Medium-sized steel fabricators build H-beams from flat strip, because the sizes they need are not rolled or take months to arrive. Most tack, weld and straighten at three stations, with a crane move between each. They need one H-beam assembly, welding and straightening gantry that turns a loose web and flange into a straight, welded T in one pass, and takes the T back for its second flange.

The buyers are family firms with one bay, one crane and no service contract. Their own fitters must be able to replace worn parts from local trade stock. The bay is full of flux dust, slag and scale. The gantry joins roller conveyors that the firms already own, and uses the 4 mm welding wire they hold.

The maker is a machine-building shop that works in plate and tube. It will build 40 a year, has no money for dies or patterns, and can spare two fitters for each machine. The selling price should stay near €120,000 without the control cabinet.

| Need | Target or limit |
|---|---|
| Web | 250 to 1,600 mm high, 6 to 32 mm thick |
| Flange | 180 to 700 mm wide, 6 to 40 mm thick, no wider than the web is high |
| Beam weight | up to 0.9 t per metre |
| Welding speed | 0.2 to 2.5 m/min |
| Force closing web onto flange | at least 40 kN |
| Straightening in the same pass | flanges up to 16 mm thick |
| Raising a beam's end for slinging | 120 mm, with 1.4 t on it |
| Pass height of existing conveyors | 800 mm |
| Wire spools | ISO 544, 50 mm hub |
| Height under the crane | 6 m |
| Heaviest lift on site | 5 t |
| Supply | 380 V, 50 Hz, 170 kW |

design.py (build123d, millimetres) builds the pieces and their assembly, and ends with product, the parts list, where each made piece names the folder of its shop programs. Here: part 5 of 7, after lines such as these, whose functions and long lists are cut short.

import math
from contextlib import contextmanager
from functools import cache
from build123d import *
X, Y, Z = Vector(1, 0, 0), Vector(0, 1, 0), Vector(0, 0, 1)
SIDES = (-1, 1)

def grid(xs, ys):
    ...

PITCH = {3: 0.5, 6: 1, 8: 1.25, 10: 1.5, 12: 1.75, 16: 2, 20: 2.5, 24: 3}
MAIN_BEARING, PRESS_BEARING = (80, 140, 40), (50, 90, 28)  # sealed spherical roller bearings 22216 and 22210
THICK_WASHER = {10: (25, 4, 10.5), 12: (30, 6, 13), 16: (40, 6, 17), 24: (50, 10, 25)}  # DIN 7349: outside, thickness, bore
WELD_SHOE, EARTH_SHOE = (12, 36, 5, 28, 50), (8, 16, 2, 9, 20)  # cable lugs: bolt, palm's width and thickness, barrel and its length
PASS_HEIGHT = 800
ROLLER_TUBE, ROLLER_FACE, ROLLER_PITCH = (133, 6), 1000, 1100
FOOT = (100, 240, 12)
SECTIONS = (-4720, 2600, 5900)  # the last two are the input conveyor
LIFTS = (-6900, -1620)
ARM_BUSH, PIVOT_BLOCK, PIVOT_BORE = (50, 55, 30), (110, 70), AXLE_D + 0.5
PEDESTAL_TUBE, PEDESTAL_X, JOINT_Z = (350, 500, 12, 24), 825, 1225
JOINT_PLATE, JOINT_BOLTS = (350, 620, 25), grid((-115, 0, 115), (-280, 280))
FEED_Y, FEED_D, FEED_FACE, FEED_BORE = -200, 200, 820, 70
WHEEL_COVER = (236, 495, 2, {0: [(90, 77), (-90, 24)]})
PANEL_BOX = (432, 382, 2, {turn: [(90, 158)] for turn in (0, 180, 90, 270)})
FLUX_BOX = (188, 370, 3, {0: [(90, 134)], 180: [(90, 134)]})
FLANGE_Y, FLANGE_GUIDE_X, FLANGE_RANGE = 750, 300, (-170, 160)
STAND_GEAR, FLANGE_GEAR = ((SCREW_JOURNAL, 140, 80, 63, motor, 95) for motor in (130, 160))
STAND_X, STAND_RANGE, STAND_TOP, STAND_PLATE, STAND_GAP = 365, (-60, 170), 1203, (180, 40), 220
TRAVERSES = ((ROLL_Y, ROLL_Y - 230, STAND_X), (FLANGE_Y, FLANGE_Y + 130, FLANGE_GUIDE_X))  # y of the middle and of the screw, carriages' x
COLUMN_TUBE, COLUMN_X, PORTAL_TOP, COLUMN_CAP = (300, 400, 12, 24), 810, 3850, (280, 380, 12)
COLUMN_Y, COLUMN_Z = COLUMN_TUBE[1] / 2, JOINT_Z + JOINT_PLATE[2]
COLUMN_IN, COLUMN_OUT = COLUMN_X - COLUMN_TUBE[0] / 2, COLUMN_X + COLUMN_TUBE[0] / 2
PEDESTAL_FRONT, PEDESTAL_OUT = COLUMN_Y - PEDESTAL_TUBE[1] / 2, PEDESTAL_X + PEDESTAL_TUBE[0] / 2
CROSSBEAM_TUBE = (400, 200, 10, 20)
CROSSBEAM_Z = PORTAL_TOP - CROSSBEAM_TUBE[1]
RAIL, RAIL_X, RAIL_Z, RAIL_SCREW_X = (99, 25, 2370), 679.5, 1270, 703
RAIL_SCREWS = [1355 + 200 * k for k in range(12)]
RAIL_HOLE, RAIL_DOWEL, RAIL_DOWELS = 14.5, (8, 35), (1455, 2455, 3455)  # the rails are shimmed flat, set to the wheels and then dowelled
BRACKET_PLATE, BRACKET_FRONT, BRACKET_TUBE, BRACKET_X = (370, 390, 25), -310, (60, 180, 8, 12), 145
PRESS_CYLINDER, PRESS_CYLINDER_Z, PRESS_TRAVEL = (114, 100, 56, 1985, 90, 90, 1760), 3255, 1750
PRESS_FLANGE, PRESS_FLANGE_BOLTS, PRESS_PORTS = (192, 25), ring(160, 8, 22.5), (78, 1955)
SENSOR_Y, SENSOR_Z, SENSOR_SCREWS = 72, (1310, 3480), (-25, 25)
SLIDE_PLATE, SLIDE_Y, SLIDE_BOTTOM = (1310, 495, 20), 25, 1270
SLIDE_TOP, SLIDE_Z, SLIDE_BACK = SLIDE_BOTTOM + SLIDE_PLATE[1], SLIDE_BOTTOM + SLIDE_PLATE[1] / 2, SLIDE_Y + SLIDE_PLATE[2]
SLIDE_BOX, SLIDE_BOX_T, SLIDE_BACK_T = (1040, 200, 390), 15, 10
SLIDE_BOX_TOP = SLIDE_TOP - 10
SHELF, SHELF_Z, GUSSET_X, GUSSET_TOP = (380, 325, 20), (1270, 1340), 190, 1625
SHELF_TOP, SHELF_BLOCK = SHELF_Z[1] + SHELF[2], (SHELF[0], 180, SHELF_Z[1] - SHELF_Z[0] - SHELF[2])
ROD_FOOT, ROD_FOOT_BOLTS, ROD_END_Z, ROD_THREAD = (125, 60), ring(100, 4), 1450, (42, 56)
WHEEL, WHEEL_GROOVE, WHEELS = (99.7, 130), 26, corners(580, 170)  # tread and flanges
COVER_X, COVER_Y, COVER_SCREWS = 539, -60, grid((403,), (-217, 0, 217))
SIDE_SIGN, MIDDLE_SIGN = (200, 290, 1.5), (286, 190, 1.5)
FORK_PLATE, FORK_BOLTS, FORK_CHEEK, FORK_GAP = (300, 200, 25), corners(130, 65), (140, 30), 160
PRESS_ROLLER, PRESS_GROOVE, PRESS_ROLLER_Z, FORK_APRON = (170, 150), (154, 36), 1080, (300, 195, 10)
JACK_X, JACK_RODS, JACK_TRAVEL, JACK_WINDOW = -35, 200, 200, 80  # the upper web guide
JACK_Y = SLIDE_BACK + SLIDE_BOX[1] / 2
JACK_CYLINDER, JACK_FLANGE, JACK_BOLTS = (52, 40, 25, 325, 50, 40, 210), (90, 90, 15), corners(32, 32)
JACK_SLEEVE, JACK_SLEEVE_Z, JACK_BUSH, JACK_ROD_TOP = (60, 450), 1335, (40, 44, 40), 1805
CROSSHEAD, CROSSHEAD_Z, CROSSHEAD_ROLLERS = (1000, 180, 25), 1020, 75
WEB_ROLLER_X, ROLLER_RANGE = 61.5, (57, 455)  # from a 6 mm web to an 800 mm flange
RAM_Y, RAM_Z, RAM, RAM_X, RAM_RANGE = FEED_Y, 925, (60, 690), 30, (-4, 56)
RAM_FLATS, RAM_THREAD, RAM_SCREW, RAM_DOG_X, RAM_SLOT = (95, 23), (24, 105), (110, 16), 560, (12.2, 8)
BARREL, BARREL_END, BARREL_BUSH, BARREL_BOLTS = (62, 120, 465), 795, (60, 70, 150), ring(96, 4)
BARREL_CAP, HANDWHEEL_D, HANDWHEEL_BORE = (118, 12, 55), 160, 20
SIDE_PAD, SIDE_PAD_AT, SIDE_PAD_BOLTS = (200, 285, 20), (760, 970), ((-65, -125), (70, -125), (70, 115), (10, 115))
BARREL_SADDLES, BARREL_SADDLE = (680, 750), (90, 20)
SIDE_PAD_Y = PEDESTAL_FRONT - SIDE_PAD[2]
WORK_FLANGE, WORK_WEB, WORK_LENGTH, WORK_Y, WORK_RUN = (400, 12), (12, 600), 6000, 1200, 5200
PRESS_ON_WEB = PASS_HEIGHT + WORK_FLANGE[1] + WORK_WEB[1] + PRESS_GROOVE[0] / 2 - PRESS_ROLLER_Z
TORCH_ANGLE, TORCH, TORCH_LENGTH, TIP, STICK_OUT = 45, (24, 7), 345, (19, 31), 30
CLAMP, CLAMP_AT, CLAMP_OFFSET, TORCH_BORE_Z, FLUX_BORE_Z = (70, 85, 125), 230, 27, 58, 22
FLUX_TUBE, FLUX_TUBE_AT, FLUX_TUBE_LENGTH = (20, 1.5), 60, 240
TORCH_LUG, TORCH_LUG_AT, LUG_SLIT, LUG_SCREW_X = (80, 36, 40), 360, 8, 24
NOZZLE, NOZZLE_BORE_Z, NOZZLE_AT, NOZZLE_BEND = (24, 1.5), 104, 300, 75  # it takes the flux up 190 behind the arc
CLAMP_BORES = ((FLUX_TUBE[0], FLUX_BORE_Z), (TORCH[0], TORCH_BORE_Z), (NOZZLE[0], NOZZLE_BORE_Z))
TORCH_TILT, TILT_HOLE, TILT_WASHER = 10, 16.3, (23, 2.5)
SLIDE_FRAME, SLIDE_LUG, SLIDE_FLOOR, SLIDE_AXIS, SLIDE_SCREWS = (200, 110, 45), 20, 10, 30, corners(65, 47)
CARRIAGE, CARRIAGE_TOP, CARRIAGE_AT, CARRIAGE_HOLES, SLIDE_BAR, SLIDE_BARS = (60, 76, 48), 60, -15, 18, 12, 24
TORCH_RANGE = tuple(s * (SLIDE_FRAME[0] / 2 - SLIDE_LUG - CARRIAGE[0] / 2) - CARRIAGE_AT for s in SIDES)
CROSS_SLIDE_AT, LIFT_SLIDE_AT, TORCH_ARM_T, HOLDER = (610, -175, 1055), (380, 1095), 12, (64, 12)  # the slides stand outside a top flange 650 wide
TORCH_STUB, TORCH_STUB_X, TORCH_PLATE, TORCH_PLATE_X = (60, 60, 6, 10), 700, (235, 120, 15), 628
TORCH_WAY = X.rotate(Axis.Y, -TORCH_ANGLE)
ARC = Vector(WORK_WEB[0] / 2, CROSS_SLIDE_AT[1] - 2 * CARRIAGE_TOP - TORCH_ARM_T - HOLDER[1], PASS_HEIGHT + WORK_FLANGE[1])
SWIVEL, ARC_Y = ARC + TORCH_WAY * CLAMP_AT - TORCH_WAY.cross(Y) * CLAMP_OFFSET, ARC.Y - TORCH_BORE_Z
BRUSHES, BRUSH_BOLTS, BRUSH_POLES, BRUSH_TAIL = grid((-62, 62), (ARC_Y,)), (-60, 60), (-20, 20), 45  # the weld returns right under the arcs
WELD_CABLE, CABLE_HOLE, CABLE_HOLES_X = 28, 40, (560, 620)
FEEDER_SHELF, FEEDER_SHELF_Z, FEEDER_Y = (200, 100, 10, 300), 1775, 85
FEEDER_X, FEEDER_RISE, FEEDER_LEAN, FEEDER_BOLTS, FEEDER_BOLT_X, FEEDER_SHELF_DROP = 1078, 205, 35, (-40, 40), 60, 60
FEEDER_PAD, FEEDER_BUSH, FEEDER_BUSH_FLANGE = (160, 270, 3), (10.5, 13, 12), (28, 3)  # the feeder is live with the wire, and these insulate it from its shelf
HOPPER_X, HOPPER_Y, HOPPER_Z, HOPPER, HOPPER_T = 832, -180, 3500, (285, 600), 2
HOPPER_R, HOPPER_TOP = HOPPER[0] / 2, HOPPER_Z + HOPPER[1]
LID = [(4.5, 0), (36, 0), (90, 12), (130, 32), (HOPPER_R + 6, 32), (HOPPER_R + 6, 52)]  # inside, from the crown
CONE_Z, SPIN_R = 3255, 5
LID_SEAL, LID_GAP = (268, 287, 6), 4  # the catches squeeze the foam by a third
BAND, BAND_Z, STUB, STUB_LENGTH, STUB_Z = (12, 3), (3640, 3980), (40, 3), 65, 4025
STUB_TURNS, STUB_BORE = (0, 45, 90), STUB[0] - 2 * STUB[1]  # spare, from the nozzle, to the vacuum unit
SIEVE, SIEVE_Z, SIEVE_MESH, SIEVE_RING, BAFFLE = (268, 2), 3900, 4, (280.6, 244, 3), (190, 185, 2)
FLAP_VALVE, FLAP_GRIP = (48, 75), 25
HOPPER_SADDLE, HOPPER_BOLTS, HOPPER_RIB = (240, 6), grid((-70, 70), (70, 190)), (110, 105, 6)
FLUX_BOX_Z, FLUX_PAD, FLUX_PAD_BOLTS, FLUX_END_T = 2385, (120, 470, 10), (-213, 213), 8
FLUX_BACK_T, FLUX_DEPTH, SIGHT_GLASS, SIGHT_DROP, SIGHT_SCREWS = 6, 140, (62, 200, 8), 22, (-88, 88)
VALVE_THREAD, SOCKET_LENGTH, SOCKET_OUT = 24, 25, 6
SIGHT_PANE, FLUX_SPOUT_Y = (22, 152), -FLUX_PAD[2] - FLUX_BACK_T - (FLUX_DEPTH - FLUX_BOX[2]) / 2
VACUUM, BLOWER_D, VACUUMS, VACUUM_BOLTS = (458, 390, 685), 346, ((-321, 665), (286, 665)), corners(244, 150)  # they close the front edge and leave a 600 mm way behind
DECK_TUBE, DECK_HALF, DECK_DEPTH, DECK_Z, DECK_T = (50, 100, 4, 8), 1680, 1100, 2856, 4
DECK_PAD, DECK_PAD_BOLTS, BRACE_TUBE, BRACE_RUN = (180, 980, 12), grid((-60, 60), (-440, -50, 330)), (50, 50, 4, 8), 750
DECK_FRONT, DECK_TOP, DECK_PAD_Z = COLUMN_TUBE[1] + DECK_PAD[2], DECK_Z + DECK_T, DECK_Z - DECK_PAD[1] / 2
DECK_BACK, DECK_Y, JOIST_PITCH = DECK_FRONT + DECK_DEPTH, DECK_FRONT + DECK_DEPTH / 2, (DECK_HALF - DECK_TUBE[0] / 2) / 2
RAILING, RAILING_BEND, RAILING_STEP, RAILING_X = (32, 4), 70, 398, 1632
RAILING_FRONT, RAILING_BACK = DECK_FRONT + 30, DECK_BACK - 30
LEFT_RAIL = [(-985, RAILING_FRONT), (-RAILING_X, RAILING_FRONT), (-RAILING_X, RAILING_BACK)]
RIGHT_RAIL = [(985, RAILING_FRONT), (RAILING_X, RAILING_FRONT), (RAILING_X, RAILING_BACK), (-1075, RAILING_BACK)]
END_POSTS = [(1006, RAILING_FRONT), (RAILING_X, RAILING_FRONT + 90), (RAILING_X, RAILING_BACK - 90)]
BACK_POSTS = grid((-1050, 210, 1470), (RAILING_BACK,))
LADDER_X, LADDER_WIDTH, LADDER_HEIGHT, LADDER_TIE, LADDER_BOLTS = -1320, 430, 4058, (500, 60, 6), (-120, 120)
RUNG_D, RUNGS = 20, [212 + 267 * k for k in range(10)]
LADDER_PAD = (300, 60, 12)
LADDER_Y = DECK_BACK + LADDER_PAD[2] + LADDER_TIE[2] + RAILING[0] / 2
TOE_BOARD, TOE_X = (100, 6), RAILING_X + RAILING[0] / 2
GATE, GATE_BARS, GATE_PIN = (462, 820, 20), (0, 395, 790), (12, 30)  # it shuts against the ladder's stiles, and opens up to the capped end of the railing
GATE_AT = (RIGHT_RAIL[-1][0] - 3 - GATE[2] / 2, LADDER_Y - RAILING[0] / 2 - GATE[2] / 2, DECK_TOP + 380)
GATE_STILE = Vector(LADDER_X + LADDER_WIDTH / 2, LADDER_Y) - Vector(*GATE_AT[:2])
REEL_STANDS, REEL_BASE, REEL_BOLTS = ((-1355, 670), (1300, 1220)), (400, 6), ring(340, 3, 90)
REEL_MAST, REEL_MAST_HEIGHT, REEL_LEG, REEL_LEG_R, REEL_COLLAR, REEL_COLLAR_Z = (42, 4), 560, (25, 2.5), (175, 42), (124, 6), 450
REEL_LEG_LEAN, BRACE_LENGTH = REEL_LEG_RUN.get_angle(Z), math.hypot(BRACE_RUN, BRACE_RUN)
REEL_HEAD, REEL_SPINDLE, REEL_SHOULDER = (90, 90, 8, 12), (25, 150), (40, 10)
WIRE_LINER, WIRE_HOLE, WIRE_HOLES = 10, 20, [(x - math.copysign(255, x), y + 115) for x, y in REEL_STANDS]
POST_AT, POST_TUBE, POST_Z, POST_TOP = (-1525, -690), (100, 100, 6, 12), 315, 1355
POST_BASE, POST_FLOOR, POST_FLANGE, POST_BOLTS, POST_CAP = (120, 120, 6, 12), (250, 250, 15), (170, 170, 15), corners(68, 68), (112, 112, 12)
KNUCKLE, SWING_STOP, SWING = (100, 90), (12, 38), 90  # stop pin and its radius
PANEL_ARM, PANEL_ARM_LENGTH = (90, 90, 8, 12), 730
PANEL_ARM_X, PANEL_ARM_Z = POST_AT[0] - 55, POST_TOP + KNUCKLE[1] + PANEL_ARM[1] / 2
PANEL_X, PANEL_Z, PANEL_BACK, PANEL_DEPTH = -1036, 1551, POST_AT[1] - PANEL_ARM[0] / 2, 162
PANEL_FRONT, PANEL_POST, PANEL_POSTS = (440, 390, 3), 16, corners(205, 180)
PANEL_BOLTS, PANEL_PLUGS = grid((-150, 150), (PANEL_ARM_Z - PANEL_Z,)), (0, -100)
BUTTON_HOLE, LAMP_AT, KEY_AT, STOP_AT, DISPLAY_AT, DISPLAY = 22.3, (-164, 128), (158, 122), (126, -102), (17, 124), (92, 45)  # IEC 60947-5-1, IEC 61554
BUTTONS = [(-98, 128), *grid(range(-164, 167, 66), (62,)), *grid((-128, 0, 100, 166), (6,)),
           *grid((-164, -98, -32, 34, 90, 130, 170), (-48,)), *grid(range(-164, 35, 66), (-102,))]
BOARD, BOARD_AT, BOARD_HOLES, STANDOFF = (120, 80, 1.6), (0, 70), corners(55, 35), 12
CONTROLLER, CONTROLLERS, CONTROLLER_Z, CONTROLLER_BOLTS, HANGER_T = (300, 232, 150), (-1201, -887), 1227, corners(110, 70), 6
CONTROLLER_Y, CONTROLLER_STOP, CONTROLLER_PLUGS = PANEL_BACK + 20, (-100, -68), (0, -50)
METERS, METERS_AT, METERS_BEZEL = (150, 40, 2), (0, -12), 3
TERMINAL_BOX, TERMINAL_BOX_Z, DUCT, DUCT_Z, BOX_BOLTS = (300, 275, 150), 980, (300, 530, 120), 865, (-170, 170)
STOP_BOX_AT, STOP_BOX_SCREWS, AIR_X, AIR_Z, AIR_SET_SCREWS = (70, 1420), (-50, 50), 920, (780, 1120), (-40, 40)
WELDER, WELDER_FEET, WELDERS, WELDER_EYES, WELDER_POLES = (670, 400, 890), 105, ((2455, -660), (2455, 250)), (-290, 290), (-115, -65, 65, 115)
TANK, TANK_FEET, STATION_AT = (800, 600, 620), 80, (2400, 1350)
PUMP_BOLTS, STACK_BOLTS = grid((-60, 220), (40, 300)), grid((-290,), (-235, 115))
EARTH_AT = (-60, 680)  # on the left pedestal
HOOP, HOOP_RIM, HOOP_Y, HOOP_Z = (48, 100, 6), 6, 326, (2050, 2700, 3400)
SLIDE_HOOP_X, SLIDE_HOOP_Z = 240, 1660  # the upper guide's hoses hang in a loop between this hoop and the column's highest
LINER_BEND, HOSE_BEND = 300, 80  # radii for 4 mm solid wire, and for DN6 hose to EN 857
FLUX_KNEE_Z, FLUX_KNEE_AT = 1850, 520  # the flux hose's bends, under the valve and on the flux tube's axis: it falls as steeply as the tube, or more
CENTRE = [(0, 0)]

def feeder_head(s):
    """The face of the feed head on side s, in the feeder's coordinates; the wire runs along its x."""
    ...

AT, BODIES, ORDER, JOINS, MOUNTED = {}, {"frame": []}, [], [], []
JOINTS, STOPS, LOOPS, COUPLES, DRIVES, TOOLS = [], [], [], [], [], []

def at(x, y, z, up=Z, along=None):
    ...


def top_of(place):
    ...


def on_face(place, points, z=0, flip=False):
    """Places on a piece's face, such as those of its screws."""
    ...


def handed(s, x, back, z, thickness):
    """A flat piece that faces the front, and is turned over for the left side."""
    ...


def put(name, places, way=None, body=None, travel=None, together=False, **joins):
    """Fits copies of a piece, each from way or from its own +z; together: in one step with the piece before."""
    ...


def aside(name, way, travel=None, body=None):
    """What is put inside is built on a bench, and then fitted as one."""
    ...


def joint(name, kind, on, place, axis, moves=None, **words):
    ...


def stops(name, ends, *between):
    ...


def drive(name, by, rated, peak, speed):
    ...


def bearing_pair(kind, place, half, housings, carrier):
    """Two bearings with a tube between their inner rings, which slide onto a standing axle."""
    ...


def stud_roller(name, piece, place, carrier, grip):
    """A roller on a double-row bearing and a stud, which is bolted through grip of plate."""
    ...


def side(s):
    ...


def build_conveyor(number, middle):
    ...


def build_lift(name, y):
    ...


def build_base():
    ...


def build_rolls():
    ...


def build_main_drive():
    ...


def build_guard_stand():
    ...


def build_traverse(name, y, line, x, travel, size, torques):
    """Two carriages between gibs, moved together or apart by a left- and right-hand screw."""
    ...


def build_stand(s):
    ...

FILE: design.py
def build_slide():
    joint("press", "slide", "frame", (0, FEED_Y, SHELF_TOP), Z, range=[0, PRESS_TRAVEL])
    joint("upper guide", "slide", "press", (JACK_X, JACK_Y, CROSSHEAD_Z), Z, range=[0, JACK_TRAVEL])
    joint("press roller", "hinge", "press", (0, FEED_Y, PRESS_ROLLER_Z), X)
    middle, rods = SLIDE_BOX_TOP - SLIDE_BOX[2] / 2, [JACK_X + s * JACK_RODS for s in SIDES]
    front = put("Slide plate", at(0, SLIDE_BACK, SLIDE_Z, -Y))
    decks = put("Slide deck", [at(0, JACK_Y, SLIDE_BOX_TOP - drop) for drop in (SLIDE_BOX_T, SLIDE_BOX[2])], Y, weld=front)
    ends = put("Slide end", [at(s * (SLIDE_BOX[0] / 2 - 8 - SLIDE_BOX_T), JACK_Y, middle, X * s) for s in SIDES], weld=front + decks)
    back = put("Slide back", at(0, SLIDE_BACK + SLIDE_BOX[1], middle, Y), weld=decks + ends)
    put("Hose hoop", at(SLIDE_HOOP_X, SLIDE_BACK + SLIDE_BOX[1] + SLIDE_BACK_T, SLIDE_HOOP_Z, X, Y), Y, weld=back)
    sleeves = put("Guide sleeve", [at(x, JACK_Y, JACK_SLEEVE_Z) for x in rods], weld=decks)
    shelves = put("Shelf plate", [at(0, FEED_Y, z) for z in SHELF_Z], -Y, weld=front)
    put("Shelf block", at(0, FEED_Y, SHELF_Z[0] + SHELF[2]), -Y, weld=shelves)
    put("Shelf gusset", [at(s * (GUSSET_X + SHELF[2] / 2) - SHELF[2] / 2, SLIDE_Y, SLIDE_BOTTOM, X) for s in SIDES], -Y, weld=front + shelves)
    for k, (x, z) in enumerate(WHEELS):
        stud_roller(f"slide wheel {k + 1}", "Slide wheel", at(x, SLIDE_Y, SLIDE_Z + z, -Y), "press", SLIDE_PLATE[2])
    covers = put("Wheel cover", [at(s * COVER_X, COVER_Y, SLIDE_Z, Y, X * -s) for s in SIDES], -Y)
    put("Screw M8x16", [at(s * x, SLIDE_Y - WHEEL_COVER[2], SLIDE_Z + z, -Y) for s in SIDES for x, z in COVER_SCREWS])
    put("Side sign", [at(s * COVER_X, COVER_Y, SLIDE_Z - 10, -Y) for s in SIDES], glue=covers)
    put("Middle sign", at(0, SLIDE_Y, SLIDE_TOP - 5 - MIDDLE_SIGN[1] / 2, -Y), glue=front)
    with aside("press fork", -Z, 60):
        under, seats = SLIDE_BOTTOM - FORK_PLATE[2], PRESS_ROLLER[1] / 2
        top = put("Fork plate", at(0, FEED_Y, under))
        put("Fork cheek", [at(s * FORK_GAP / 2, FEED_Y, PRESS_ROLLER_Z, X * s) for s in SIDES], -Z, weld=top)
        put("Fork apron", at(0, FEED_Y - FORK_PLATE[1] / 2 + FORK_APRON[2], under - FORK_APRON[1] / 2, -Y), weld=top)
        with aside("press roller", -Z, 200, "press roller"):
            roller = put("Press roller", at(-PRESS_ROLLER[1] / 2, FEED_Y, PRESS_ROLLER_Z, X))
            bearing_pair("Press", Pos(0, FEED_Y, PRESS_ROLLER_Z), seats - PRESS_BEARING[2], roller, "press")
        put("Press spacer", [at(s * seats, FEED_Y, PRESS_ROLLER_Z, X * s) for s in SIDES], -Z, travel=130)
        put("Press pin", at(-FORK_GAP / 2 - FORK_CHEEK[1], FEED_Y, PRESS_ROLLER_Z, X), -X)
        put("Circlip 50", at(FORK_GAP / 2 + FORK_CHEEK[1] + 0.5, FEED_Y, PRESS_ROLLER_Z, X))
    put("Bolt M16x110", on_face(Pos(0, FEED_Y, SHELF_TOP), FORK_BOLTS))
    put("Bush 40", [at(x, JACK_Y, JACK_SLEEVE_Z + z, Z * k) for z, k in ((JACK_BUSH[2], -1), (JACK_SLEEVE[1] - JACK_BUSH[2], 1)) for x in rods], press=sleeves)
    with aside("upper guide", -Z, 560, "upper guide"):
        put("Crosshead", at(JACK_X, JACK_Y, CROSSHEAD_Z))
        put("Guide rod", [at(x, JACK_Y, CROSSHEAD_Z + CROSSHEAD[2]) for x in rods])
        put("Bolt M16x45", [at(x, JACK_Y, CROSSHEAD_Z, -Z) for x in rods])
        for s in SIDES:
            stud_roller(f"{side(s)} upper web roller", "Guide roller", at(s * WEB_ROLLER_X, JACK_Y + CROSSHEAD_ROLLERS, CROSSHEAD_Z, -Z), "upper guide", CROSSHEAD[2])
    cylinder = at(JACK_X, JACK_Y, SLIDE_BOX_TOP, Z, Y)
    barrel = put("Guide barrel", cylinder, travel=800)
    drive("upper guide", barrel + put("Guide piston rod", cylinder, body="upper guide", together=barrel), 4600, 12000, 40)  # 40/25 pulling at 6 and 16 MPa
    put("Screw M10x25", on_face(cylinder, JACK_BOLTS, JACK_FLANGE[2]))


def build_portal():
    with aside("portal", Z, 700):
        columns = [put(f"{side(s).title()} column", at(s * COLUMN_X, COLUMN_Y, COLUMN_Z))[0] for s in SIDES]
        put("Column flange", [at(s * PEDESTAL_X, COLUMN_Y, JOINT_Z) for s in SIDES], -Z, weld=columns)
        beam = put("Crossbeam", at(-COLUMN_IN, COLUMN_Y, PORTAL_TOP - CROSSBEAM_TUBE[1] / 2, X), Z, weld=columns)
        put("Column cap", [at(s * COLUMN_X, COLUMN_Y, PORTAL_TOP + COLUMN_CAP[2] * (s < 0), Z * s, X * s) for s in SIDES], Z, weld=columns)
        shelf = put("Bracket plate", at(0, FEED_Y, CROSSBEAM_Z - BRACKET_PLATE[2]), -Z, weld=beam)
        put("Bracket cheek", [at(s * BRACKET_X, 0, CROSSBEAM_Z + BRACKET_TUBE[1] / 2, -Y) for s in SIDES], weld=beam + shelf)
        for x, way, heights in ((-COLUMN_OUT, -X, HOOP_Z), (COLUMN_OUT, X, HOOP_Z), (COLUMN_IN, -X, HOOP_Z[2:])):
            put("Hose hoop", [at(x, HOOP_Y, z, Z, way) for z in heights], way, weld=columns)
        cylinder = at(0, FEED_Y, PRESS_CYLINDER_Z)
        barrel = put("Press barrel", cylinder, -Z)
        drive("press", barrel + put("Press rod", cylinder, body="press", together=barrel), 47000, 125000, 27)  # bore 100 at 6 and 16 MPa, 13 l/min
        put("Rod foot", at(0, FEED_Y, SHELF_TOP), -Z, "press")
        for s in SIDES:
            bolts = on_face(at(0, FEED_Y, CROSSBEAM_Z - BRACKET_PLATE[2] - PRESS_FLANGE[1], -Z), [p for p in PRESS_FLANGE_BOLTS if s * p[0] > 0])
            put("Bolt M12x50", bolts, [Z * -100, X * s * 150, Y * -400])
        put("Port elbow", [cylinder * at(PRESS_CYLINDER[0] / 2, 0, z, X, Z * k) for z, k in zip(PRESS_PORTS, (1, -1))])
        with aside("slide", Y, 900, "press"):
            build_slide()
        for s in SIDES:
            rail = put("Slide rail", at(s * RAIL_X, -RAIL[1] / 2, RAIL_Z, Z, X * s), X * s, travel=400)
            put("Screw M12x40", [at(s * RAIL_SCREW_X, -RAIL[1], z, -Y) for z in RAIL_SCREWS])
            put("Rail dowel", [at(s * RAIL_SCREW_X, -RAIL[1], z, Y) for z in RAIL_DOWELS], -Y, press=rail)
            put("Screw M12x80", [at(x, FEED_Y + y, SHELF_TOP + ROD_FOOT[1]) for x, y in ROD_FOOT_BOLTS if s * x > 0], [Z * 100, X * s * 60, Y * -400], "press")
        for z in SENSOR_Z:
            put("Slide sensor", at(COLUMN_IN, SENSOR_Y, z, -X), Y, travel=500)
            put("Screw M6x40", on_face(at(COLUMN_IN, SENSOR_Y, z, -X), grid((0,), SENSOR_SCREWS), 32), [X * -50, Y * 500])
    put("Bolt M20x45", [p for s in SIDES for p in on_face(Pos(s * PEDESTAL_X, COLUMN_Y, COLUMN_Z), JOINT_BOLTS)])

def hand_slide(name, frame_name, place, carrier):
    """A carriage on two bars, set by a knob and a threaded rod."""
    way, axis, half = place.x_axis.direction, place * at(0, 0, SLIDE_AXIS, X), SLIDE_FRAME[0] / 2
    with aside(name, top_of(place), 80, carrier):
        frame = put(frame_name, place)
        carriage = put("Slide carriage", place * Pos(CARRIAGE_AT, 0, 0), body=name)
        put("Slide bar", on_face(axis, grid((-SLIDE_BARS, SLIDE_BARS), (0,)), -half), press=frame)
        rod = put("Slide screw", axis * Pos(0, 0, half + 20), body=f"{name} knob")
        put("Slide knob", axis * Pos(0, 0, half + 0.1), body=f"{name} knob")
        put("Set screw M6x6", axis * at(12, 0, half + 10.1, X), body=f"{name} knob")
        put("Lock nut M12", on_face(axis, CENTRE, -half - 0.1, True), body=f"{name} knob")
    put("Screw M6x20", on_face(place, SLIDE_SCREWS, SLIDE_FLOOR), body=carrier)
    turns = [round(v * 360 / PITCH[12]) for v in TORCH_RANGE]
    joint(f"{name} knob", "hinge", carrier, axis.position, -way, range=turns)
    joint(name, "slide", carrier, axis.position, way)
    COUPLES.append({"follows": name, "drive": f"{name} knob", "ratio": PITCH[12] / 360, "between": carriage + rod})
    stops(name, TORCH_RANGE, *carriage, *frame)


def build_web_guide(s):
    guide, wheel = f"{side(s)} web guide", f"{side(s)} handwheel"
    end, backing = at(s * BARREL_END, RAM_Y, RAM_Z, X * s, Z), handed(s, SIDE_PAD_AT[0], PEDESTAL_FRONT, SIDE_PAD_AT[1], SIDE_PAD[2])
    turns = [round(v * 360 / PITCH[RAM_THREAD[0]]) for v in RAM_RANGE]
    joint(wheel, "hinge", "frame", end.position, X * -s, range=turns)
    joint(guide, "slide", "frame", end.position, X * s)
    with aside(f"{guide} unit", -Y, 60):
        base = put("Side pad", backing)
        saddles = put("Barrel saddle", [at(s * x - BARREL_SADDLE[1] / 2, RAM_Y, RAM_Z, X, Z) for x in BARREL_SADDLES], -Y, weld=base)
        stub = put("Torch stub", at(s * TORCH_STUB_X, SIDE_PAD_Y, CROSS_SLIDE_AT[2], -Y), weld=base)
        barrel = put("Ram barrel", at(s * BARREL_END, RAM_Y, RAM_Z, X * -s, Z), -Y, weld=saddles)
        put("Torch plate", handed(s, TORCH_PLATE_X, CROSS_SLIDE_AT[1] + TORCH_PLATE[2], CROSS_SLIDE_AT[2], TORCH_PLATE[2]), -Y, weld=stub)
        put("Ram bush", end * Pos(0, 0, -BARREL[2]), X * -s, press=barrel)
        dog = at(s * RAM_DOG_X, RAM_Y, RAM_Z + BARREL[1] / 2)
        ram = put("Ram", at(s * RAM_X, RAM_Y, RAM_Z, X * s, Z), X * -s, guide)
        stops(guide, RAM_RANGE, *ram, *put("Set screw M12x50", dog * Pos(0, 0, 14)))
        put("Lock nut M12", dog)
        screw = put("Ram screw", end, body=wheel)
        COUPLES.append({"follows": guide, "drive": wheel, "ratio": PITCH[RAM_THREAD[0]] / 360, "between": ram + screw})
        put("Barrel cap", end, travel=110)
        put("Screw M8x25", on_face(end, BARREL_BOLTS, BARREL_CAP[1]))
        hub = end * Pos(0, 0, BARREL_CAP[2] + 0.2)
        put("Handwheel", hub, body=wheel)
        put("Set screw M8x10", hub * at(HANDWHEEL_BORE / 2 - 0.03 + 10, 0, 12, X), body=wheel)
        stud_roller(f"{side(s)} lower web roller", "Guide roller", at(s * WEB_ROLLER_X, RAM_Y, RAM_Z, -Z), guide, RAM_FLATS[1])
    put("Bolt M12x35", [at(s * (SIDE_PAD_AT[0] + u), SIDE_PAD_Y, SIDE_PAD_AT[1] + v, -Y) for u, v in SIDE_PAD_BOLTS])


def on_torch(s, along, bore=TORCH_BORE_Z):
    """A place on the torch's axis, or the flux tube's, so far from the root of the fillet."""
    spot = ARC + TORCH_WAY * along - Y * bore
    return at(s * spot.X, spot.Y, spot.Z, Z.rotate(Axis.Y, s * (90 - TORCH_ANGLE)), Z.rotate(Axis.Y, -s * TORCH_ANGLE))


def build_torch(s):
    across, lift, tilt = (f"{side(s)} torch {word}" for word in ("across", "lift", "tilt"))
    x, y, z = CROSS_SLIDE_AT
    hand_slide(across, "Cross slide frame", at(s * x, y, z, -Y, X * s), "frame")
    put("Torch arm", handed(s, x + CARRIAGE_AT, y - CARRIAGE_TOP, z, TORCH_ARM_T), -Y, across)
    face = y - CARRIAGE_TOP - TORCH_ARM_T
    put("Screw M10x25", [at(s * (x + CARRIAGE_AT) + k * CARRIAGE_HOLES, face, z, -Y) for k in SIDES], body=across)
    x, z = LIFT_SLIDE_AT
    hand_slide(lift, "Lift slide frame", at(s * x, face, z, -Y, Z), across)
    put("Torch holder", handed(s, SWIVEL.X, SWIVEL.Y + HOLDER[1], SWIVEL.Z, HOLDER[1]), -Y, lift)
    put("Screw M10x25", [at(s * x, SWIVEL.Y, z + CARRIAGE_AT + k * CARRIAGE_HOLES, -Y) for k in SIDES], body=lift)
    stud = put("Stop stud", at(s * SWIVEL.X, SWIVEL.Y - 10, SWIVEL.Z - CARRIAGE_HOLES, -Y), body=lift)
    swivel = at(s * SWIVEL.X, SWIVEL.Y, SWIVEL.Z, -Y, -X.rotate(Axis.Y, -s * TORCH_ANGLE))
    axis, shoe = top_of(on_torch(s, 0)), on_torch(s, TORCH_LUG_AT) * at(-TORCH_LUG[0] / 2, 0, TORCH_LUG[2] / 2, -X, Z)
    with aside(f"{side(s)} torch", -Y, 40, tilt):
        clamp = put("Torch clamp", swivel)
        torch = put("Torch", on_torch(s, STICK_OUT + TIP[1]))
        put("Flux tube", on_torch(s, FLUX_TUBE_AT, FLUX_BORE_Z))
        put("Suction nozzle", at(*on_torch(s, NOZZLE_AT, NOZZLE_BORE_Z).position, Y.cross(axis), axis), -axis, travel=120)
        put("Set screw M8x16", [swivel * at(0, -CLAMP_OFFSET - d / 2 - 16, v, -Y) for d, v in CLAMP_BORES])
        tip = put("Contact tip", on_torch(s, STICK_OUT + TIP[1]), -axis)
        put("Torch lug", on_torch(s, TORCH_LUG_AT), clamp=torch)
        put("Screw M8x35", on_torch(s, TORCH_LUG_AT) * at(LUG_SCREW_X, -TORCH_LUG[1] / 2, TORCH_LUG[2] / 2, -Y))
        for turn in (180, 0):  # back to back
            put("Weld cable shoe", shoe * Pos(0, 0, WELD_SHOE[2]) * Rot(turn, 0, 0), top_of(shoe))
        put("Screw M12x30", shoe * Pos(0, 0, 2 * WELD_SHOE[2]))
    washer = put("Spring washer", swivel * Pos(0, 0, CLAMP[2]), body=lift)
    put("Screw M10x140", swivel * Pos(0, 0, CLAMP[2] + TILT_WASHER[1]), body=lift, travel=145)
    joint(tilt, "hinge", lift, swivel.position, Y * -s, range=[-TORCH_TILT, TORCH_TILT], holds_by=washer + clamp)
    stops(tilt, (-TORCH_TILT, TORCH_TILT), *clamp, *stud)
    TOOLS.append({"on": tip[0], "at": list(on_torch(s, STICK_OUT).position), "payload_kg": 3})


def build_feeder(s):
    name, feeder = f"{side(s)} wire feed", at(s * FEEDER_X, FEEDER_Y, FEEDER_SHELF_Z + FEEDER_PAD[2])
    put("Feeder shelf", at(s * COLUMN_OUT, FEEDER_Y, FEEDER_SHELF_Z, Y * s, X * s), X * s)
    put("Bolt M12x25", [at(s * (COLUMN_OUT + FEEDER_SHELF[2]), FEEDER_Y + v, FEEDER_SHELF_Z - FEEDER_SHELF_DROP, X * s) for v in FEEDER_BOLTS])
    put("Feeder pad", at(s * FEEDER_X, FEEDER_Y, FEEDER_SHELF_Z, Z, X * s))
    roll = feeder * Location(feeder_head(s)) * Pos(0, -16, 0)
    case = put(f"{side(s).title()} wire feeder", feeder)
    drive(name, case + put(f"{side(s).title()} feed roll", roll, body=name, together=case), 20, 40, 120)  # 0.5 to 2.6 m/min of wire
    seats = on_face(feeder, grid((-s * FEEDER_BOLT_X,), FEEDER_BOLTS), 10)
    put("Feeder bush", seats)
    put("Thick washer 10", [seat * Pos(0, 0, FEEDER_BUSH_FLANGE[1]) for seat in seats])
    put("Screw M10x30", [seat * Pos(0, 0, FEEDER_BUSH_FLANGE[1] + THICK_WASHER[10][1]) for seat in seats])
    joint(name, "hinge", "frame", roll.position, Y * -s)


def build_flux_supply(s):
    x, cap = s * HOPPER_X, PORTAL_TOP + COLUMN_CAP[2]
    hopper = Pos(x, HOPPER_Y, 0)
    catches = [hopper * at(*(way * HOPPER_R + Z * HOPPER_TOP), way) for way in (Y.rotate(Axis.Z, turn + 30 * s) for turn in (0, 180))]
    ports = [hopper * at(*(way * (HOPPER_R - 6) + Z * STUB_Z), way) for way in ((X * s).rotate(Axis.Z, s * turn) for turn in STUB_TURNS)]
    with aside(f"{side(s)} hopper", Z, 900):
        shell = put("Hopper shell", hopper * at(0, 0, HOPPER_Z, Z, X if s > 0 else Y))
        ledge = put("Sieve ring", hopper * Pos(0, 0, SIEVE_Z - SIEVE_RING[2]), travel=240, weld=shell)
        cone = put("Hopper cone", hopper * Pos(0, 0, CONE_Z), -Z, weld=shell)
        outlet = put("Hose stub", hopper * at(0, 0, CONE_Z - HOPPER_T, -Z), weld=cone)
        put("Hopper band", [hopper * Pos(0, 0, z) for z in BAND_Z], travel=HOPPER[1], weld=shell)
        stubs = put("Hose stub", ports, weld=shell)
        seat = put("Hopper saddle", hopper * Pos(0, 0, cap), Y, weld=shell)
        put("Hopper rib", hopper * at(0, HOPPER_R, cap + HOPPER_SADDLE[1], X), Y, weld=shell + seat)
        put("Catch base", catches, weld=shell)
        put("Stub plug", ports[0] * Pos(0, 0, STUB_LENGTH), press=stubs[:1])
        put("Flap valve", hopper * at(0, 0, CONE_Z - HOPPER_T - STUB_LENGTH + FLAP_GRIP, -Z, -X), clamp=outlet)
        with aside(f"{side(s)} sieve", Z, 240):
            sieve = hopper * at(0, 0, SIEVE_Z, Z, (X * s).rotate(Axis.Z, s * sum(STUB_TURNS[1:]) / 2))
            mesh = put("Slag sieve", sieve, rests=ledge)
            put("Hopper baffle", sieve * at((SIEVE[0] - BAFFLE[0]) / 2, BAFFLE[2] / 2, SIEVE[1] + BAFFLE[1] / 2, -Y), Z, weld=mesh)
        with aside(f"{side(s)} hopper lid", Z, 60):
            crown = hopper * at(0, 0, HOPPER_TOP + LID_GAP + LID[-2][1], -Z)
            put("Lid seal", crown * Pos(0, 0, LID[-2][1]), glue=put("Hopper lid", crown))
            put("Lid knob", on_face(crown, CENTRE, -HOPPER_T, True))
            put("Screw M8x12", crown)
        put("Catch lever", catches)
    put("Bolt M12x20", on_face(Pos(x, 0, cap), HOPPER_BOLTS, HOPPER_SADDLE[1]))
    backing = at(x, 0, FLUX_BOX_Z, -Y)
    front = FLUX_PAD[2] + FLUX_BACK_T + FLUX_DEPTH
    window = backing * Pos(0, -SIGHT_DROP, front)
    ends = [at(x, FLUX_SPOUT_Y, FLUX_BOX_Z + k * (FLUX_BOX[1] / 2 - 4 - FLUX_END_T), Z * k) for k in SIDES]
    with aside(f"{side(s)} flux box", -Y, 60):
        box = put("Flux box", at(x, -front, FLUX_BOX_Z, Y))
        put("Clinch nut M6", on_face(window, grid((0,), SIGHT_SCREWS), -FLUX_BOX[2], True), press=box)
        lids = put("Flux box end", ends, weld=box)
        put("Valve socket", ends[0] * Pos(0, 0, FLUX_END_T + SOCKET_OUT - SOCKET_LENGTH), weld=lids)
        put("Hose stub", ends[1] * Pos(0, 0, FLUX_END_T), weld=lids)
        put("Flux pad", backing, Y, weld=put("Flux box back", backing * Pos(0, 0, FLUX_PAD[2]), Y, weld=box))
        put("Flux valve", ends[0] * Pos(0, 0, FLUX_END_T + SOCKET_OUT))
        put("Sight pane", window, together=put("Sight frame", window))
        put("Screw M6x16", on_face(window, grid((0,), SIGHT_SCREWS), SIGHT_GLASS[2]))
    put("Screw M10x20", on_face(backing, grid((40,), FLUX_PAD_BOLTS), FLUX_PAD[2]))


def build_platform():
    z, half = DECK_Z - DECK_TUBE[1] / 2, DECK_TUBE[0] / 2
    pads = [at(s * JOIST_PITCH, COLUMN_TUBE[1], DECK_PAD_Z, Y) for s in SIDES]
    with aside("platform", Y, 300):
        beams = put("Deck beam", [at(-DECK_HALF, y, z, X) for y in (DECK_FRONT + half, DECK_BACK - half)])
        put("Ladder pad", at(LADDER_X, DECK_BACK, z, Y), weld=beams)
        joists = put("Deck joist", [at(k * JOIST_PITCH, DECK_FRONT + 2 * half, z, Y) for k in range(-2, 3)], Z, weld=beams)
        noggins = put("Deck noggin", [at(k * JOIST_PITCH + half, DECK_Y, z, X) for k in range(-2, 2)], Z, weld=joists)
        plates = put("Deck pad", pads, -Y, weld=beams)
        put("Deck brace", [at(s * JOIST_PITCH, DECK_FRONT, DECK_Z - DECK_TUBE[1] - BRACE_RUN, (Y + Z).normalized(), Z - Y) for s in SIDES], -Z, weld=plates + joists)
        decks = [put(f"{side(s).title()} deck", at(s * DECK_HALF / 2, DECK_Y, DECK_Z), weld=beams + joists + noggins)[0] for s in SIDES]
        toe = DECK_TOP + TOE_BOARD[0] / 2
        put("Front toe board", at(0, RAILING_FRONT - RAILING[0] / 2, toe, -Y), weld=decks)
        put("Side toe board", [at(s * TOE_X, DECK_Y, toe, X * s) for s in SIDES], weld=decks)
        put("Back toe board", at((RIGHT_RAIL[-1][0] + TOE_X + TOE_BOARD[1]) / 2, RAILING_BACK + RAILING[0] / 2, toe, Y), weld=decks)
        for s in SIDES:
            below, spots = decks, [(s * x, y) for x, y in END_POSTS] + BACK_POSTS * (s > 0)
            for k, name in enumerate(("Lower post", "Upper post", "Upper post")):
                posts = put(name, [at(x, y, DECK_TOP + k * RAILING_STEP, Z, Y if abs(x) == RAILING_X else X) for x, y in spots], weld=below)
                below = put(f"{side(s).title()} handrail", at(0, 0, DECK_TOP + (k + 1) * RAILING_STEP), weld=posts)
                path = [Vector(*p, DECK_TOP + (k + 1) * RAILING_STEP) for p in (LEFT_RAIL, RIGHT_RAIL)[s > 0]]
                rail_ends = put("Railing cap", [at(*end, (end - last).normalized()) for end, last in (path[:2], path[:-3:-1])], weld=below)
    put("Bolt M12x25", [p for place in pads for p in on_face(place, DECK_PAD_BOLTS, DECK_PAD[2])])
    put("Wire bush", on_face(Pos(0, 0, DECK_TOP), WIRE_HOLES), press=decks)
    tie = at(LADDER_X, DECK_BACK + LADDER_PAD[2], z, Y)
    with aside("ladder", Y, 300):
        stiles = put("Ladder stile", at(LADDER_X - LADDER_WIDTH / 2, LADDER_Y, FOOT[2]))
        rungs = put("Ladder rung", [at(LADDER_X - LADDER_WIDTH / 2 + 8, LADDER_Y, height, X) for height in RUNGS], weld=stiles)
        stiles = stiles + put("Ladder stile", at(LADDER_X + LADDER_WIDTH / 2, LADDER_Y, FOOT[2], Z, -X), X, weld=rungs)
        put("Railing cap", [at(LADDER_X + s * LADDER_WIDTH / 2, LADDER_Y, FOOT[2] + LADDER_HEIGHT) for s in SIDES], weld=stiles)
        put("Ladder tie", tie, -Y, weld=stiles)
        MOUNTED.extend(put("Foot plate", [at(LADDER_X + s * LADDER_WIDTH / 2, LADDER_Y, 0) for s in SIDES], -Z, weld=stiles))
        hinges = put("Gate hinge", [at(*GATE_AT, Z, GATE_STILE), at(*GATE_AT[:2], GATE_AT[2] + GATE[1], -Z, GATE_STILE)], -Y, weld=stiles[1:])
        gate = put("Ladder gate", at(*GATE_AT), body="ladder gate", together=hinges)
    joint("ladder gate", "hinge", "frame", GATE_AT, Z, range=[0, 90], holds_by=hinges[:1] + gate)  # its spring shuts it
    stops("ladder gate", (0,), *gate, *stiles[:1])
    stops("ladder gate", (90,), *gate, rail_ends[-1])
    put("Screw M8x16", on_face(tie, grid(LADDER_BOLTS, (0,)), LADDER_TIE[2]))
    for x, y in VACUUMS:
        unit = at(x, y, DECK_TOP)
        put("Vacuum gauge", unit * at(0, -VACUUM[1] / 2 - 50, VACUUM[2] - 235, -Y), together=put("Vacuum unit", unit, [Z * 10, Y * 200, Z * 1100]))
        put("Screw M8x20", on_face(unit, VACUUM_BOLTS, 4), [Z * 40, Y * 400, Z * 1100])
        put("Lock nut M8", on_face(unit, VACUUM_BOLTS, -DECK_T, True), [Z * -150, Y * DECK_DEPTH])
    for k, (x, y) in enumerate(REEL_STANDS):
        foot = at(x, y, DECK_TOP + REEL_BASE[1])
        lean = Rot(0, -REEL_LEG_LEAN, 0)
        with aside(f"reel stand {k + 1}", Z, 900):
            base = put("Reel base", at(x, y, DECK_TOP))
            mast = put("Reel mast", foot, weld=base)
            legs = put("Reel leg", [foot * Rot(0, 0, turn) * Pos(REEL_LEG_R[0], 0, 0) * lean for turn in (30, 150, 270)], Z, weld=base)
            put("Reel collar", foot * Pos(0, 0, REEL_COLLAR_Z), travel=130, weld=mast + legs)
            head = put("Reel head", foot * at(-REEL_HEAD[0] / 2, 0, REEL_MAST_HEIGHT + REEL_HEAD[1] / 2, X), Z, weld=mast)
            spindle, reel = foot * at(0, REEL_HEAD[0] / 2, REEL_MAST_HEIGHT + REEL_HEAD[1] / 2, Y), f"{side(x)} reel"
            put("Reel spindle", spindle, weld=head)
            seat = spindle * Pos(0, 0, REEL_SHOULDER[1])
            brake = put("Reel hub sleeve", seat)
            joint(reel, "hinge", "frame", seat.position, Y, holds_by=brake + put("Reel hub", seat, body=reel, together=brake))
            put("Thick washer 12", seat * Pos(0, 0, REEL_SPINDLE[1]))
            put("Bolt M12x25", seat * Pos(0, 0, REEL_SPINDLE[1] + THICK_WASHER[12][1]))
        put("Screw M8x20", on_face(foot, REEL_BOLTS), [Z * 40, X * -80, Z * 1100])
        put("Lock nut M8", on_face(foot, REEL_BOLTS, -REEL_BASE[1] - DECK_T, True), [Z * -150, X * math.copysign(600, x)])


PANEL = at(PANEL_X, PANEL_BACK, PANEL_Z, -Y)


def build_panel():
    t, face = PANEL_BOX[2], PANEL_DEPTH + PANEL_FRONT[2]
    board = PANEL * Pos(*BOARD_AT, 0)
    with aside("panel box", -Y, 60):
        put("Panel box", PANEL)
        put("Panel pillar", on_face(PANEL, PANEL_POSTS, t))
        put("Screw M6x12", on_face(PANEL, PANEL_POSTS, flip=True))
        put("Board standoff", on_face(board, BOARD_HOLES, t))
        put("Screw M3x6", on_face(board, BOARD_HOLES, flip=True))
        put("Relay board", board * Pos(0, 0, t + STANDOFF))
        put("Screw M3x6", on_face(board, BOARD_HOLES, t + STANDOFF + BOARD[2]))
        plugs = [PANEL * at(PANEL_FRONT[0] / 2, v, PANEL_DEPTH / 2, X) for v in PANEL_PLUGS]
        put("Panel plug", plugs)
        put("Panel plug nut", [on_face(p, CENTRE, -t, True)[0] for p in plugs])
    put("Screw M8x12", on_face(PANEL, PANEL_BOLTS, t))
    with aside("panel front", -Y, 100):
        front = put("Panel front", PANEL * Pos(0, 0, PANEL_DEPTH))
        for name, points in (("Push button", BUTTONS), ("Lamp", [LAMP_AT]), ("Reset key", [KEY_AT]), ("Stop button", [STOP_AT])):
            put(name, on_face(PANEL, points, face))
            put(f"{name} block", on_face(PANEL, points, PANEL_DEPTH), Y)
        put("Speed display", on_face(PANEL, [DISPLAY_AT], face), snap=front)
    put("Screw M6x12", on_face(PANEL, PANEL_POSTS, face))


def build_operator_station():
    post, cap = Pos(*POST_AT, 0), Pos(*POST_AT, POST_TOP)
    with aside("post base", Z, 300):
        floor = put("Post floor", post)
        put("Post seat", post * Pos(0, 0, POST_Z - POST_FLANGE[2]), weld=put("Post base", post * Pos(0, 0, POST_FLOOR[2]), weld=floor))
    MOUNTED.extend(floor)
    with aside("post", Z, 300):
        tube = put("Post", post * Pos(0, 0, POST_Z + POST_FLANGE[2]), weld=put("Post flange", post * Pos(0, 0, POST_Z)))
        top = put("Post cap", cap * Pos(0, 0, -POST_CAP[2]), weld=tube)
        put("Swing pin", cap, weld=top)
    put("Bolt M12x30", on_face(post, POST_BOLTS, POST_Z + POST_FLANGE[2]))
    with aside("panel arm", Z, 600, "panel"):
        knuckle = put("Knuckle", cap)
        arm = put("Panel arm", at(PANEL_ARM_X, POST_AT[1], PANEL_ARM_Z, X), Z, weld=knuckle)
        put("Hanger", at(sum(CONTROLLERS) / 2, CONTROLLER_Y + HANGER_T, CONTROLLER_Z, -Y), -Z, weld=arm)
        put("Arm cap", [at(PANEL_ARM_X + PANEL_ARM_LENGTH * (s > 0), POST_AT[1], PANEL_ARM_Z, X * s) for s in SIDES], weld=arm)
        for k in (1, 0):
            put("Bush 50", cap * Pos(0, 0, 1 + k * ARM_BUSH[2]), -Z, travel=80, press=knuckle)
        pin = put("Stop pin", cap * Pos(SWING_STOP[1], 0, -8), -Z, press=knuckle)
        for s, x in zip(SIDES, CONTROLLERS):
            back = at(x, CONTROLLER_Y, CONTROLLER_Z, -Y)
            case = put("Weld controller", back)
            put("Controller meters", back * Pos(*METERS_AT, CONTROLLER[2] - 10), together=case)
            put("Controller stop", back * Pos(*CONTROLLER_STOP, CONTROLLER[2] - 10))
            put("Controller plug", [back * at(s * CONTROLLER[0] / 2, v, CONTROLLER[2] / 2, X * s) for v in CONTROLLER_PLUGS[:1 + (s > 0)]])
            put("Screw M8x16", on_face(back, CONTROLLER_BOLTS, -HANGER_T, True))
        build_panel()
    joint("panel", "hinge", "frame", cap.position, Z, range=[-SWING, 0], lifts_off=True, holds_by="hand")
    stops("panel", (-SWING, 0), *pin, *top)


def build_supply():
    for name, place in (("Terminal box", at(-PEDESTAL_OUT, COLUMN_Y, TERMINAL_BOX_Z, -X)), ("Service duct", at(PEDESTAL_OUT, COLUMN_Y, DUCT_Z, X))):
        put(name, place)
        put("Screw M8x16", on_face(place, grid(BOX_BOLTS, (0,)), 4))
    earth = at(-PEDESTAL_OUT, COLUMN_Y, 0, -X) * Pos(*EARTH_AT) * Rot(0, 0, 90)
    put("Earth terminal", earth)
    put("Screw M8x12", earth * Pos(0, 0, EARTH_SHOE[2]))
    box = at(COLUMN_OUT, *STOP_BOX_AT, X)
    put("Stop box button", box * Pos(0, 0, 55), together=put("Stop box", box))
    put("Screw M6x12", on_face(box, grid((0,), STOP_BOX_SCREWS), 4))
    for name, z in zip(("Air set", "Air valve"), AIR_Z):
        put(name, at(AIR_X, PEDESTAL_FRONT, z, -Y), X, travel=300)
        put("Screw M6x12", on_face(at(AIR_X, PEDESTAL_FRONT, z, -Y), grid(AIR_SET_SCREWS, (0,)), 4), [Y * -100, X * 300])
    for x, y in WELDERS:
        MOUNTED.extend(put("Welding source", at(x, y, 0)))
        put("Eye bolt", on_face(Pos(x, y, WELDER_FEET), grid(WELDER_EYES, (0,)), WELDER[2]))
    tank = put("Oil tank", at(*STATION_AT, 0))
    for name in ("Pump motor", "Valve stack"):
        put(name, at(*STATION_AT, 0))
    put("Bolt M12x30", on_face(Pos(*STATION_AT, TANK_FEET + TANK[2]), PUMP_BOLTS + STACK_BOLTS, 12))
    MOUNTED.extend(tank)


def load_beam():
    put("T-beam", at(0, WORK_Y, PASS_HEIGHT, Y), Y, "beam")
    joint("beam", "slide", "frame", (0, WORK_Y, PASS_HEIGHT), Y, range=[-WORK_RUN, WORK_LENGTH], after={"press": PRESS_ON_WEB}, loose=True)


def rolled(distance, d=ROLLER_TUBE[0]):
    """The degrees through which a roller turns while the beam goes so far."""
    return round(math.degrees(2 * distance / d))


def build_line():
    build_base()
    build_guard_stand()
    build_traverse("stand", *TRAVERSES[0], STAND_RANGE, STAND_GEAR, (48, 100))  # 0.55 kW, 15:1
    build_traverse("flange guide", *TRAVERSES[1], FLANGE_RANGE, FLANGE_GEAR, (90, 130))  # 1.1 kW, 15:1: 11 kN on each roller
    build_rolls()
    for build in (build_web_guide, build_torch, build_stand):
        for s in SIDES:
            build(s)
    build_portal()
    build_supply()
    build_main_drive()
    for s in SIDES:
        build_feeder(s)
        build_flux_supply(s)
    build_platform()
    build_operator_station()
    for k, y in enumerate(SECTIONS):
        build_conveyor(k + 1, y)
    for name, y in zip(("outer lift", "inner lift"), LIFTS):
        build_lift(name, y)
    load_beam()


# ---------------------------------------------------------------- cables and hoses

SAME, END = "as before", "as at the end"
SHARED, SWEPT = 0.48, 0.96  # how much of a run a bend may take: of one that it shares with the next bend, or from the cable's very end


def on(copy, x=0, y=0, z=0):
    """A point of a copy, with the body that carries it."""
    name, number = copy.rsplit("-", 1)
    return *(AT[name][int(number) - 1] * Pos(x, y, z)).position, next(body for body, members in BODIES.items() if copy in members)


def lead(d, *route, finish="black rubber", bend=None, ends=SHARED):
    """A cable along corners (x, y, z, and the body if it isn't the frame), which it rounds."""
    spots = []
    for corner in route:
        spots.append([spots[-1][k] if v == SAME else route[-1][k] if v == END else v for k, v in enumerate(corner[:3])])
    spots, bodies = [Vector(p) for p in spots], [(*corner, "frame")[3] for corner in route]
    runs = [b - a for a, b in zip(spots, spots[1:])]
    through = [(bodies[0], spots[0], runs[0])]
    room = [run.length * (SHARED if 0 < k < len(runs) - 1 else ends) for k, run in enumerate(runs)]
    for body, spot, a, b, before, after in zip(bodies[1:], spots[1:], runs, runs[1:], room, room[1:]):
        cut = min((bend or 6 * d) * math.tan(math.radians(a.get_angle(b) / 2)), before, after)
        through += [(body, spot - a.normalized() * cut, a), (body, spot + b.normalized() * cut, b)]
    through.append((bodies[-1], spots[-1], runs[-1]))
    return {"d": d, "finish": finish, "through": [[body, [round(v, 1) for v in p], [round(v, 3) for v in way.normalized()]] for body, p, way in through]}


def gland(s, y, out, way):
    """On the top (way 1) or bottom (-1) of the terminal box (s -1) or of the service duct (1), so far out from the pedestal."""
    size, z = (DUCT, DUCT_Z) if s > 0 else (TERMINAL_BOX, TERMINAL_BOX_Z)
    return s * (PEDESTAL_OUT + out), y, z + way * size[1] / 2


def motor_gland(copy, size):
    _, case, width, worm, motor, _ = size
    return on(copy, -case / 2 - 25 - 0.6 * motor, worm, width / 2 + 0.73 * motor)


def shoe_mouth(copy, size, beyond=0):
    _, width, _, barrel, length = size
    return on(copy, 0.8 * width + length + beyond, 0, barrel / 2 + 0.5)

def process_lines(s):
    """Flux, wire and vacuum of one side, and the supply and control cables."""
    k, hand, tilt, grey = 1 + (s > 0), side(s).title(), f"{side(s)} torch tilt", "#8f9aa6 rubber"
    suction, vacuum, inlet = (on(f"Hose stub-{5 * k - n}", z=STUB_LENGTH) for n in (2, 1, 0))
    blower = [on(f"Vacuum unit-{k}", s * BLOWER_D / 2, 0, VACUUM[2] + z) for z in (260, 220)]
    wire_in = [on(f"{hand} wire feeder-1", *feeder_head(s).from_local_coords((s * reach, 0, -12))) for reach in (360, 130)]
    return [
        lead(40, on(f"Flap valve-{k}", z=FLAP_VALVE[1]), (SAME, SAME, 3000), (SAME, END, 2800), inlet, finish=grey, bend=500),
        lead(25, on(f"Flux valve-{k}", z=75), (SAME, SAME, FLUX_KNEE_Z), (*on_torch(s, FLUX_KNEE_AT, FLUX_BORE_Z).position, tilt),
             on(f"Flux tube-{k}", z=FLUX_TUBE_LENGTH), finish=grey, bend=250),
        lead(WIRE_LINER, on(f"Wire bush-{k}", z=4), (SAME, SAME, 2560), (s * 1450, 380, 2320), *wire_in, bend=LINER_BEND, ends=SWEPT),
        lead(16, on(f"{hand} wire feeder-1", *feeder_head(s).from_local_coords((-s * 140, 0, -12))), (s * 880, SAME, 1845),
             (*on_torch(s, 700).position, tilt), on(f"Torch-{k}", z=TORCH_LENGTH), bend=LINER_BEND, ends=SWEPT),
        lead(32, suction, on(f"Hose stub-{5 * k - 2}", z=STUB_LENGTH + 65), (s * 984, 300, SAME), (SAME, SAME, 1560), (SAME, -200, SAME),
             (*on_torch(s, 800, NOZZLE_BORE_Z).position, tilt), on(f"Suction nozzle-{k}"), finish=grey, ends=SWEPT),
        lead(40, vacuum, (SAME, END, SAME), (s * 660, END, END), blower[0], finish=grey),
        lead(14, gland(s, 330, 25, 1), (SAME, SAME, 1400), (s * 975, SAME, 1650), (SAME, SAME, END), (SAME, END, SAME), blower[1]),
        lead(12, on(f"{hand} wire feeder-1", *feeder_head(s).from_local_coords((0, 0, -260))), (SAME, END, SAME), gland(s, 290, 78, 1)),
        lead(30, on(f"Welding source-{k}", WELDER[0] / 2, 0, WELDER_FEET + 260), (2900 + 30 * k, SAME, SAME), (3000 + 40 * k, SAME, 16), (3150 + 40 * k, -1000, SAME), (3600 + 40 * k, -1700, SAME)),
        lead(12, on(f"Welding source-{k}", -WELDER[0] / 2, 0, WELDER_FEET + 130), (1950, SAME, SAME), (1800, SAME, 8), (END, END, 8), gland(1, 270 + s * 15, 40, -1)),
    ]


def weld_cables(s):
    """Two cables a pole. They go down through the bed and cross under its closed part, clear of the feed roller and the falling flux."""
    k, lines = 1 + (s > 0), []
    for n, y in enumerate(WELDER_POLES):
        if n < 2:
            start = [*(shoe_mouth(f"Weld cable shoe-{2 * k - n}", WELD_SHOE, reach) for reach in (0, 80 + 20 * n)), (s * (578 + 28 * n), SAME, 1090 + 20 * n, f"{side(s)} torch tilt"),
                     (s * CABLE_HOLES_X[n], SAME, 720), (SAME, SAME, 430)]
        else:
            start = [on(f"Earth brush-{k}", 0, BRUSH_POLES[n - 2], -BRUSH_TAIL), (SAME, SAME, 430)]
        lane = (FEED_Y - 75 - 16 * s, 330 - 32 * n)
        lines.append(lead(WELD_CABLE, *start, (start[-2][0] + 120, *lane), (1250, SAME, SAME), (1450 - 20 * n, SAME, 15), (1650 + 30 * n, END, 15), (1900, END, END),
                          on(f"Welding source-{k}", -WELDER[0] / 2 - 30, y, WELDER_FEET + 130), ends=SWEPT if n < 2 else SHARED))
    return lines
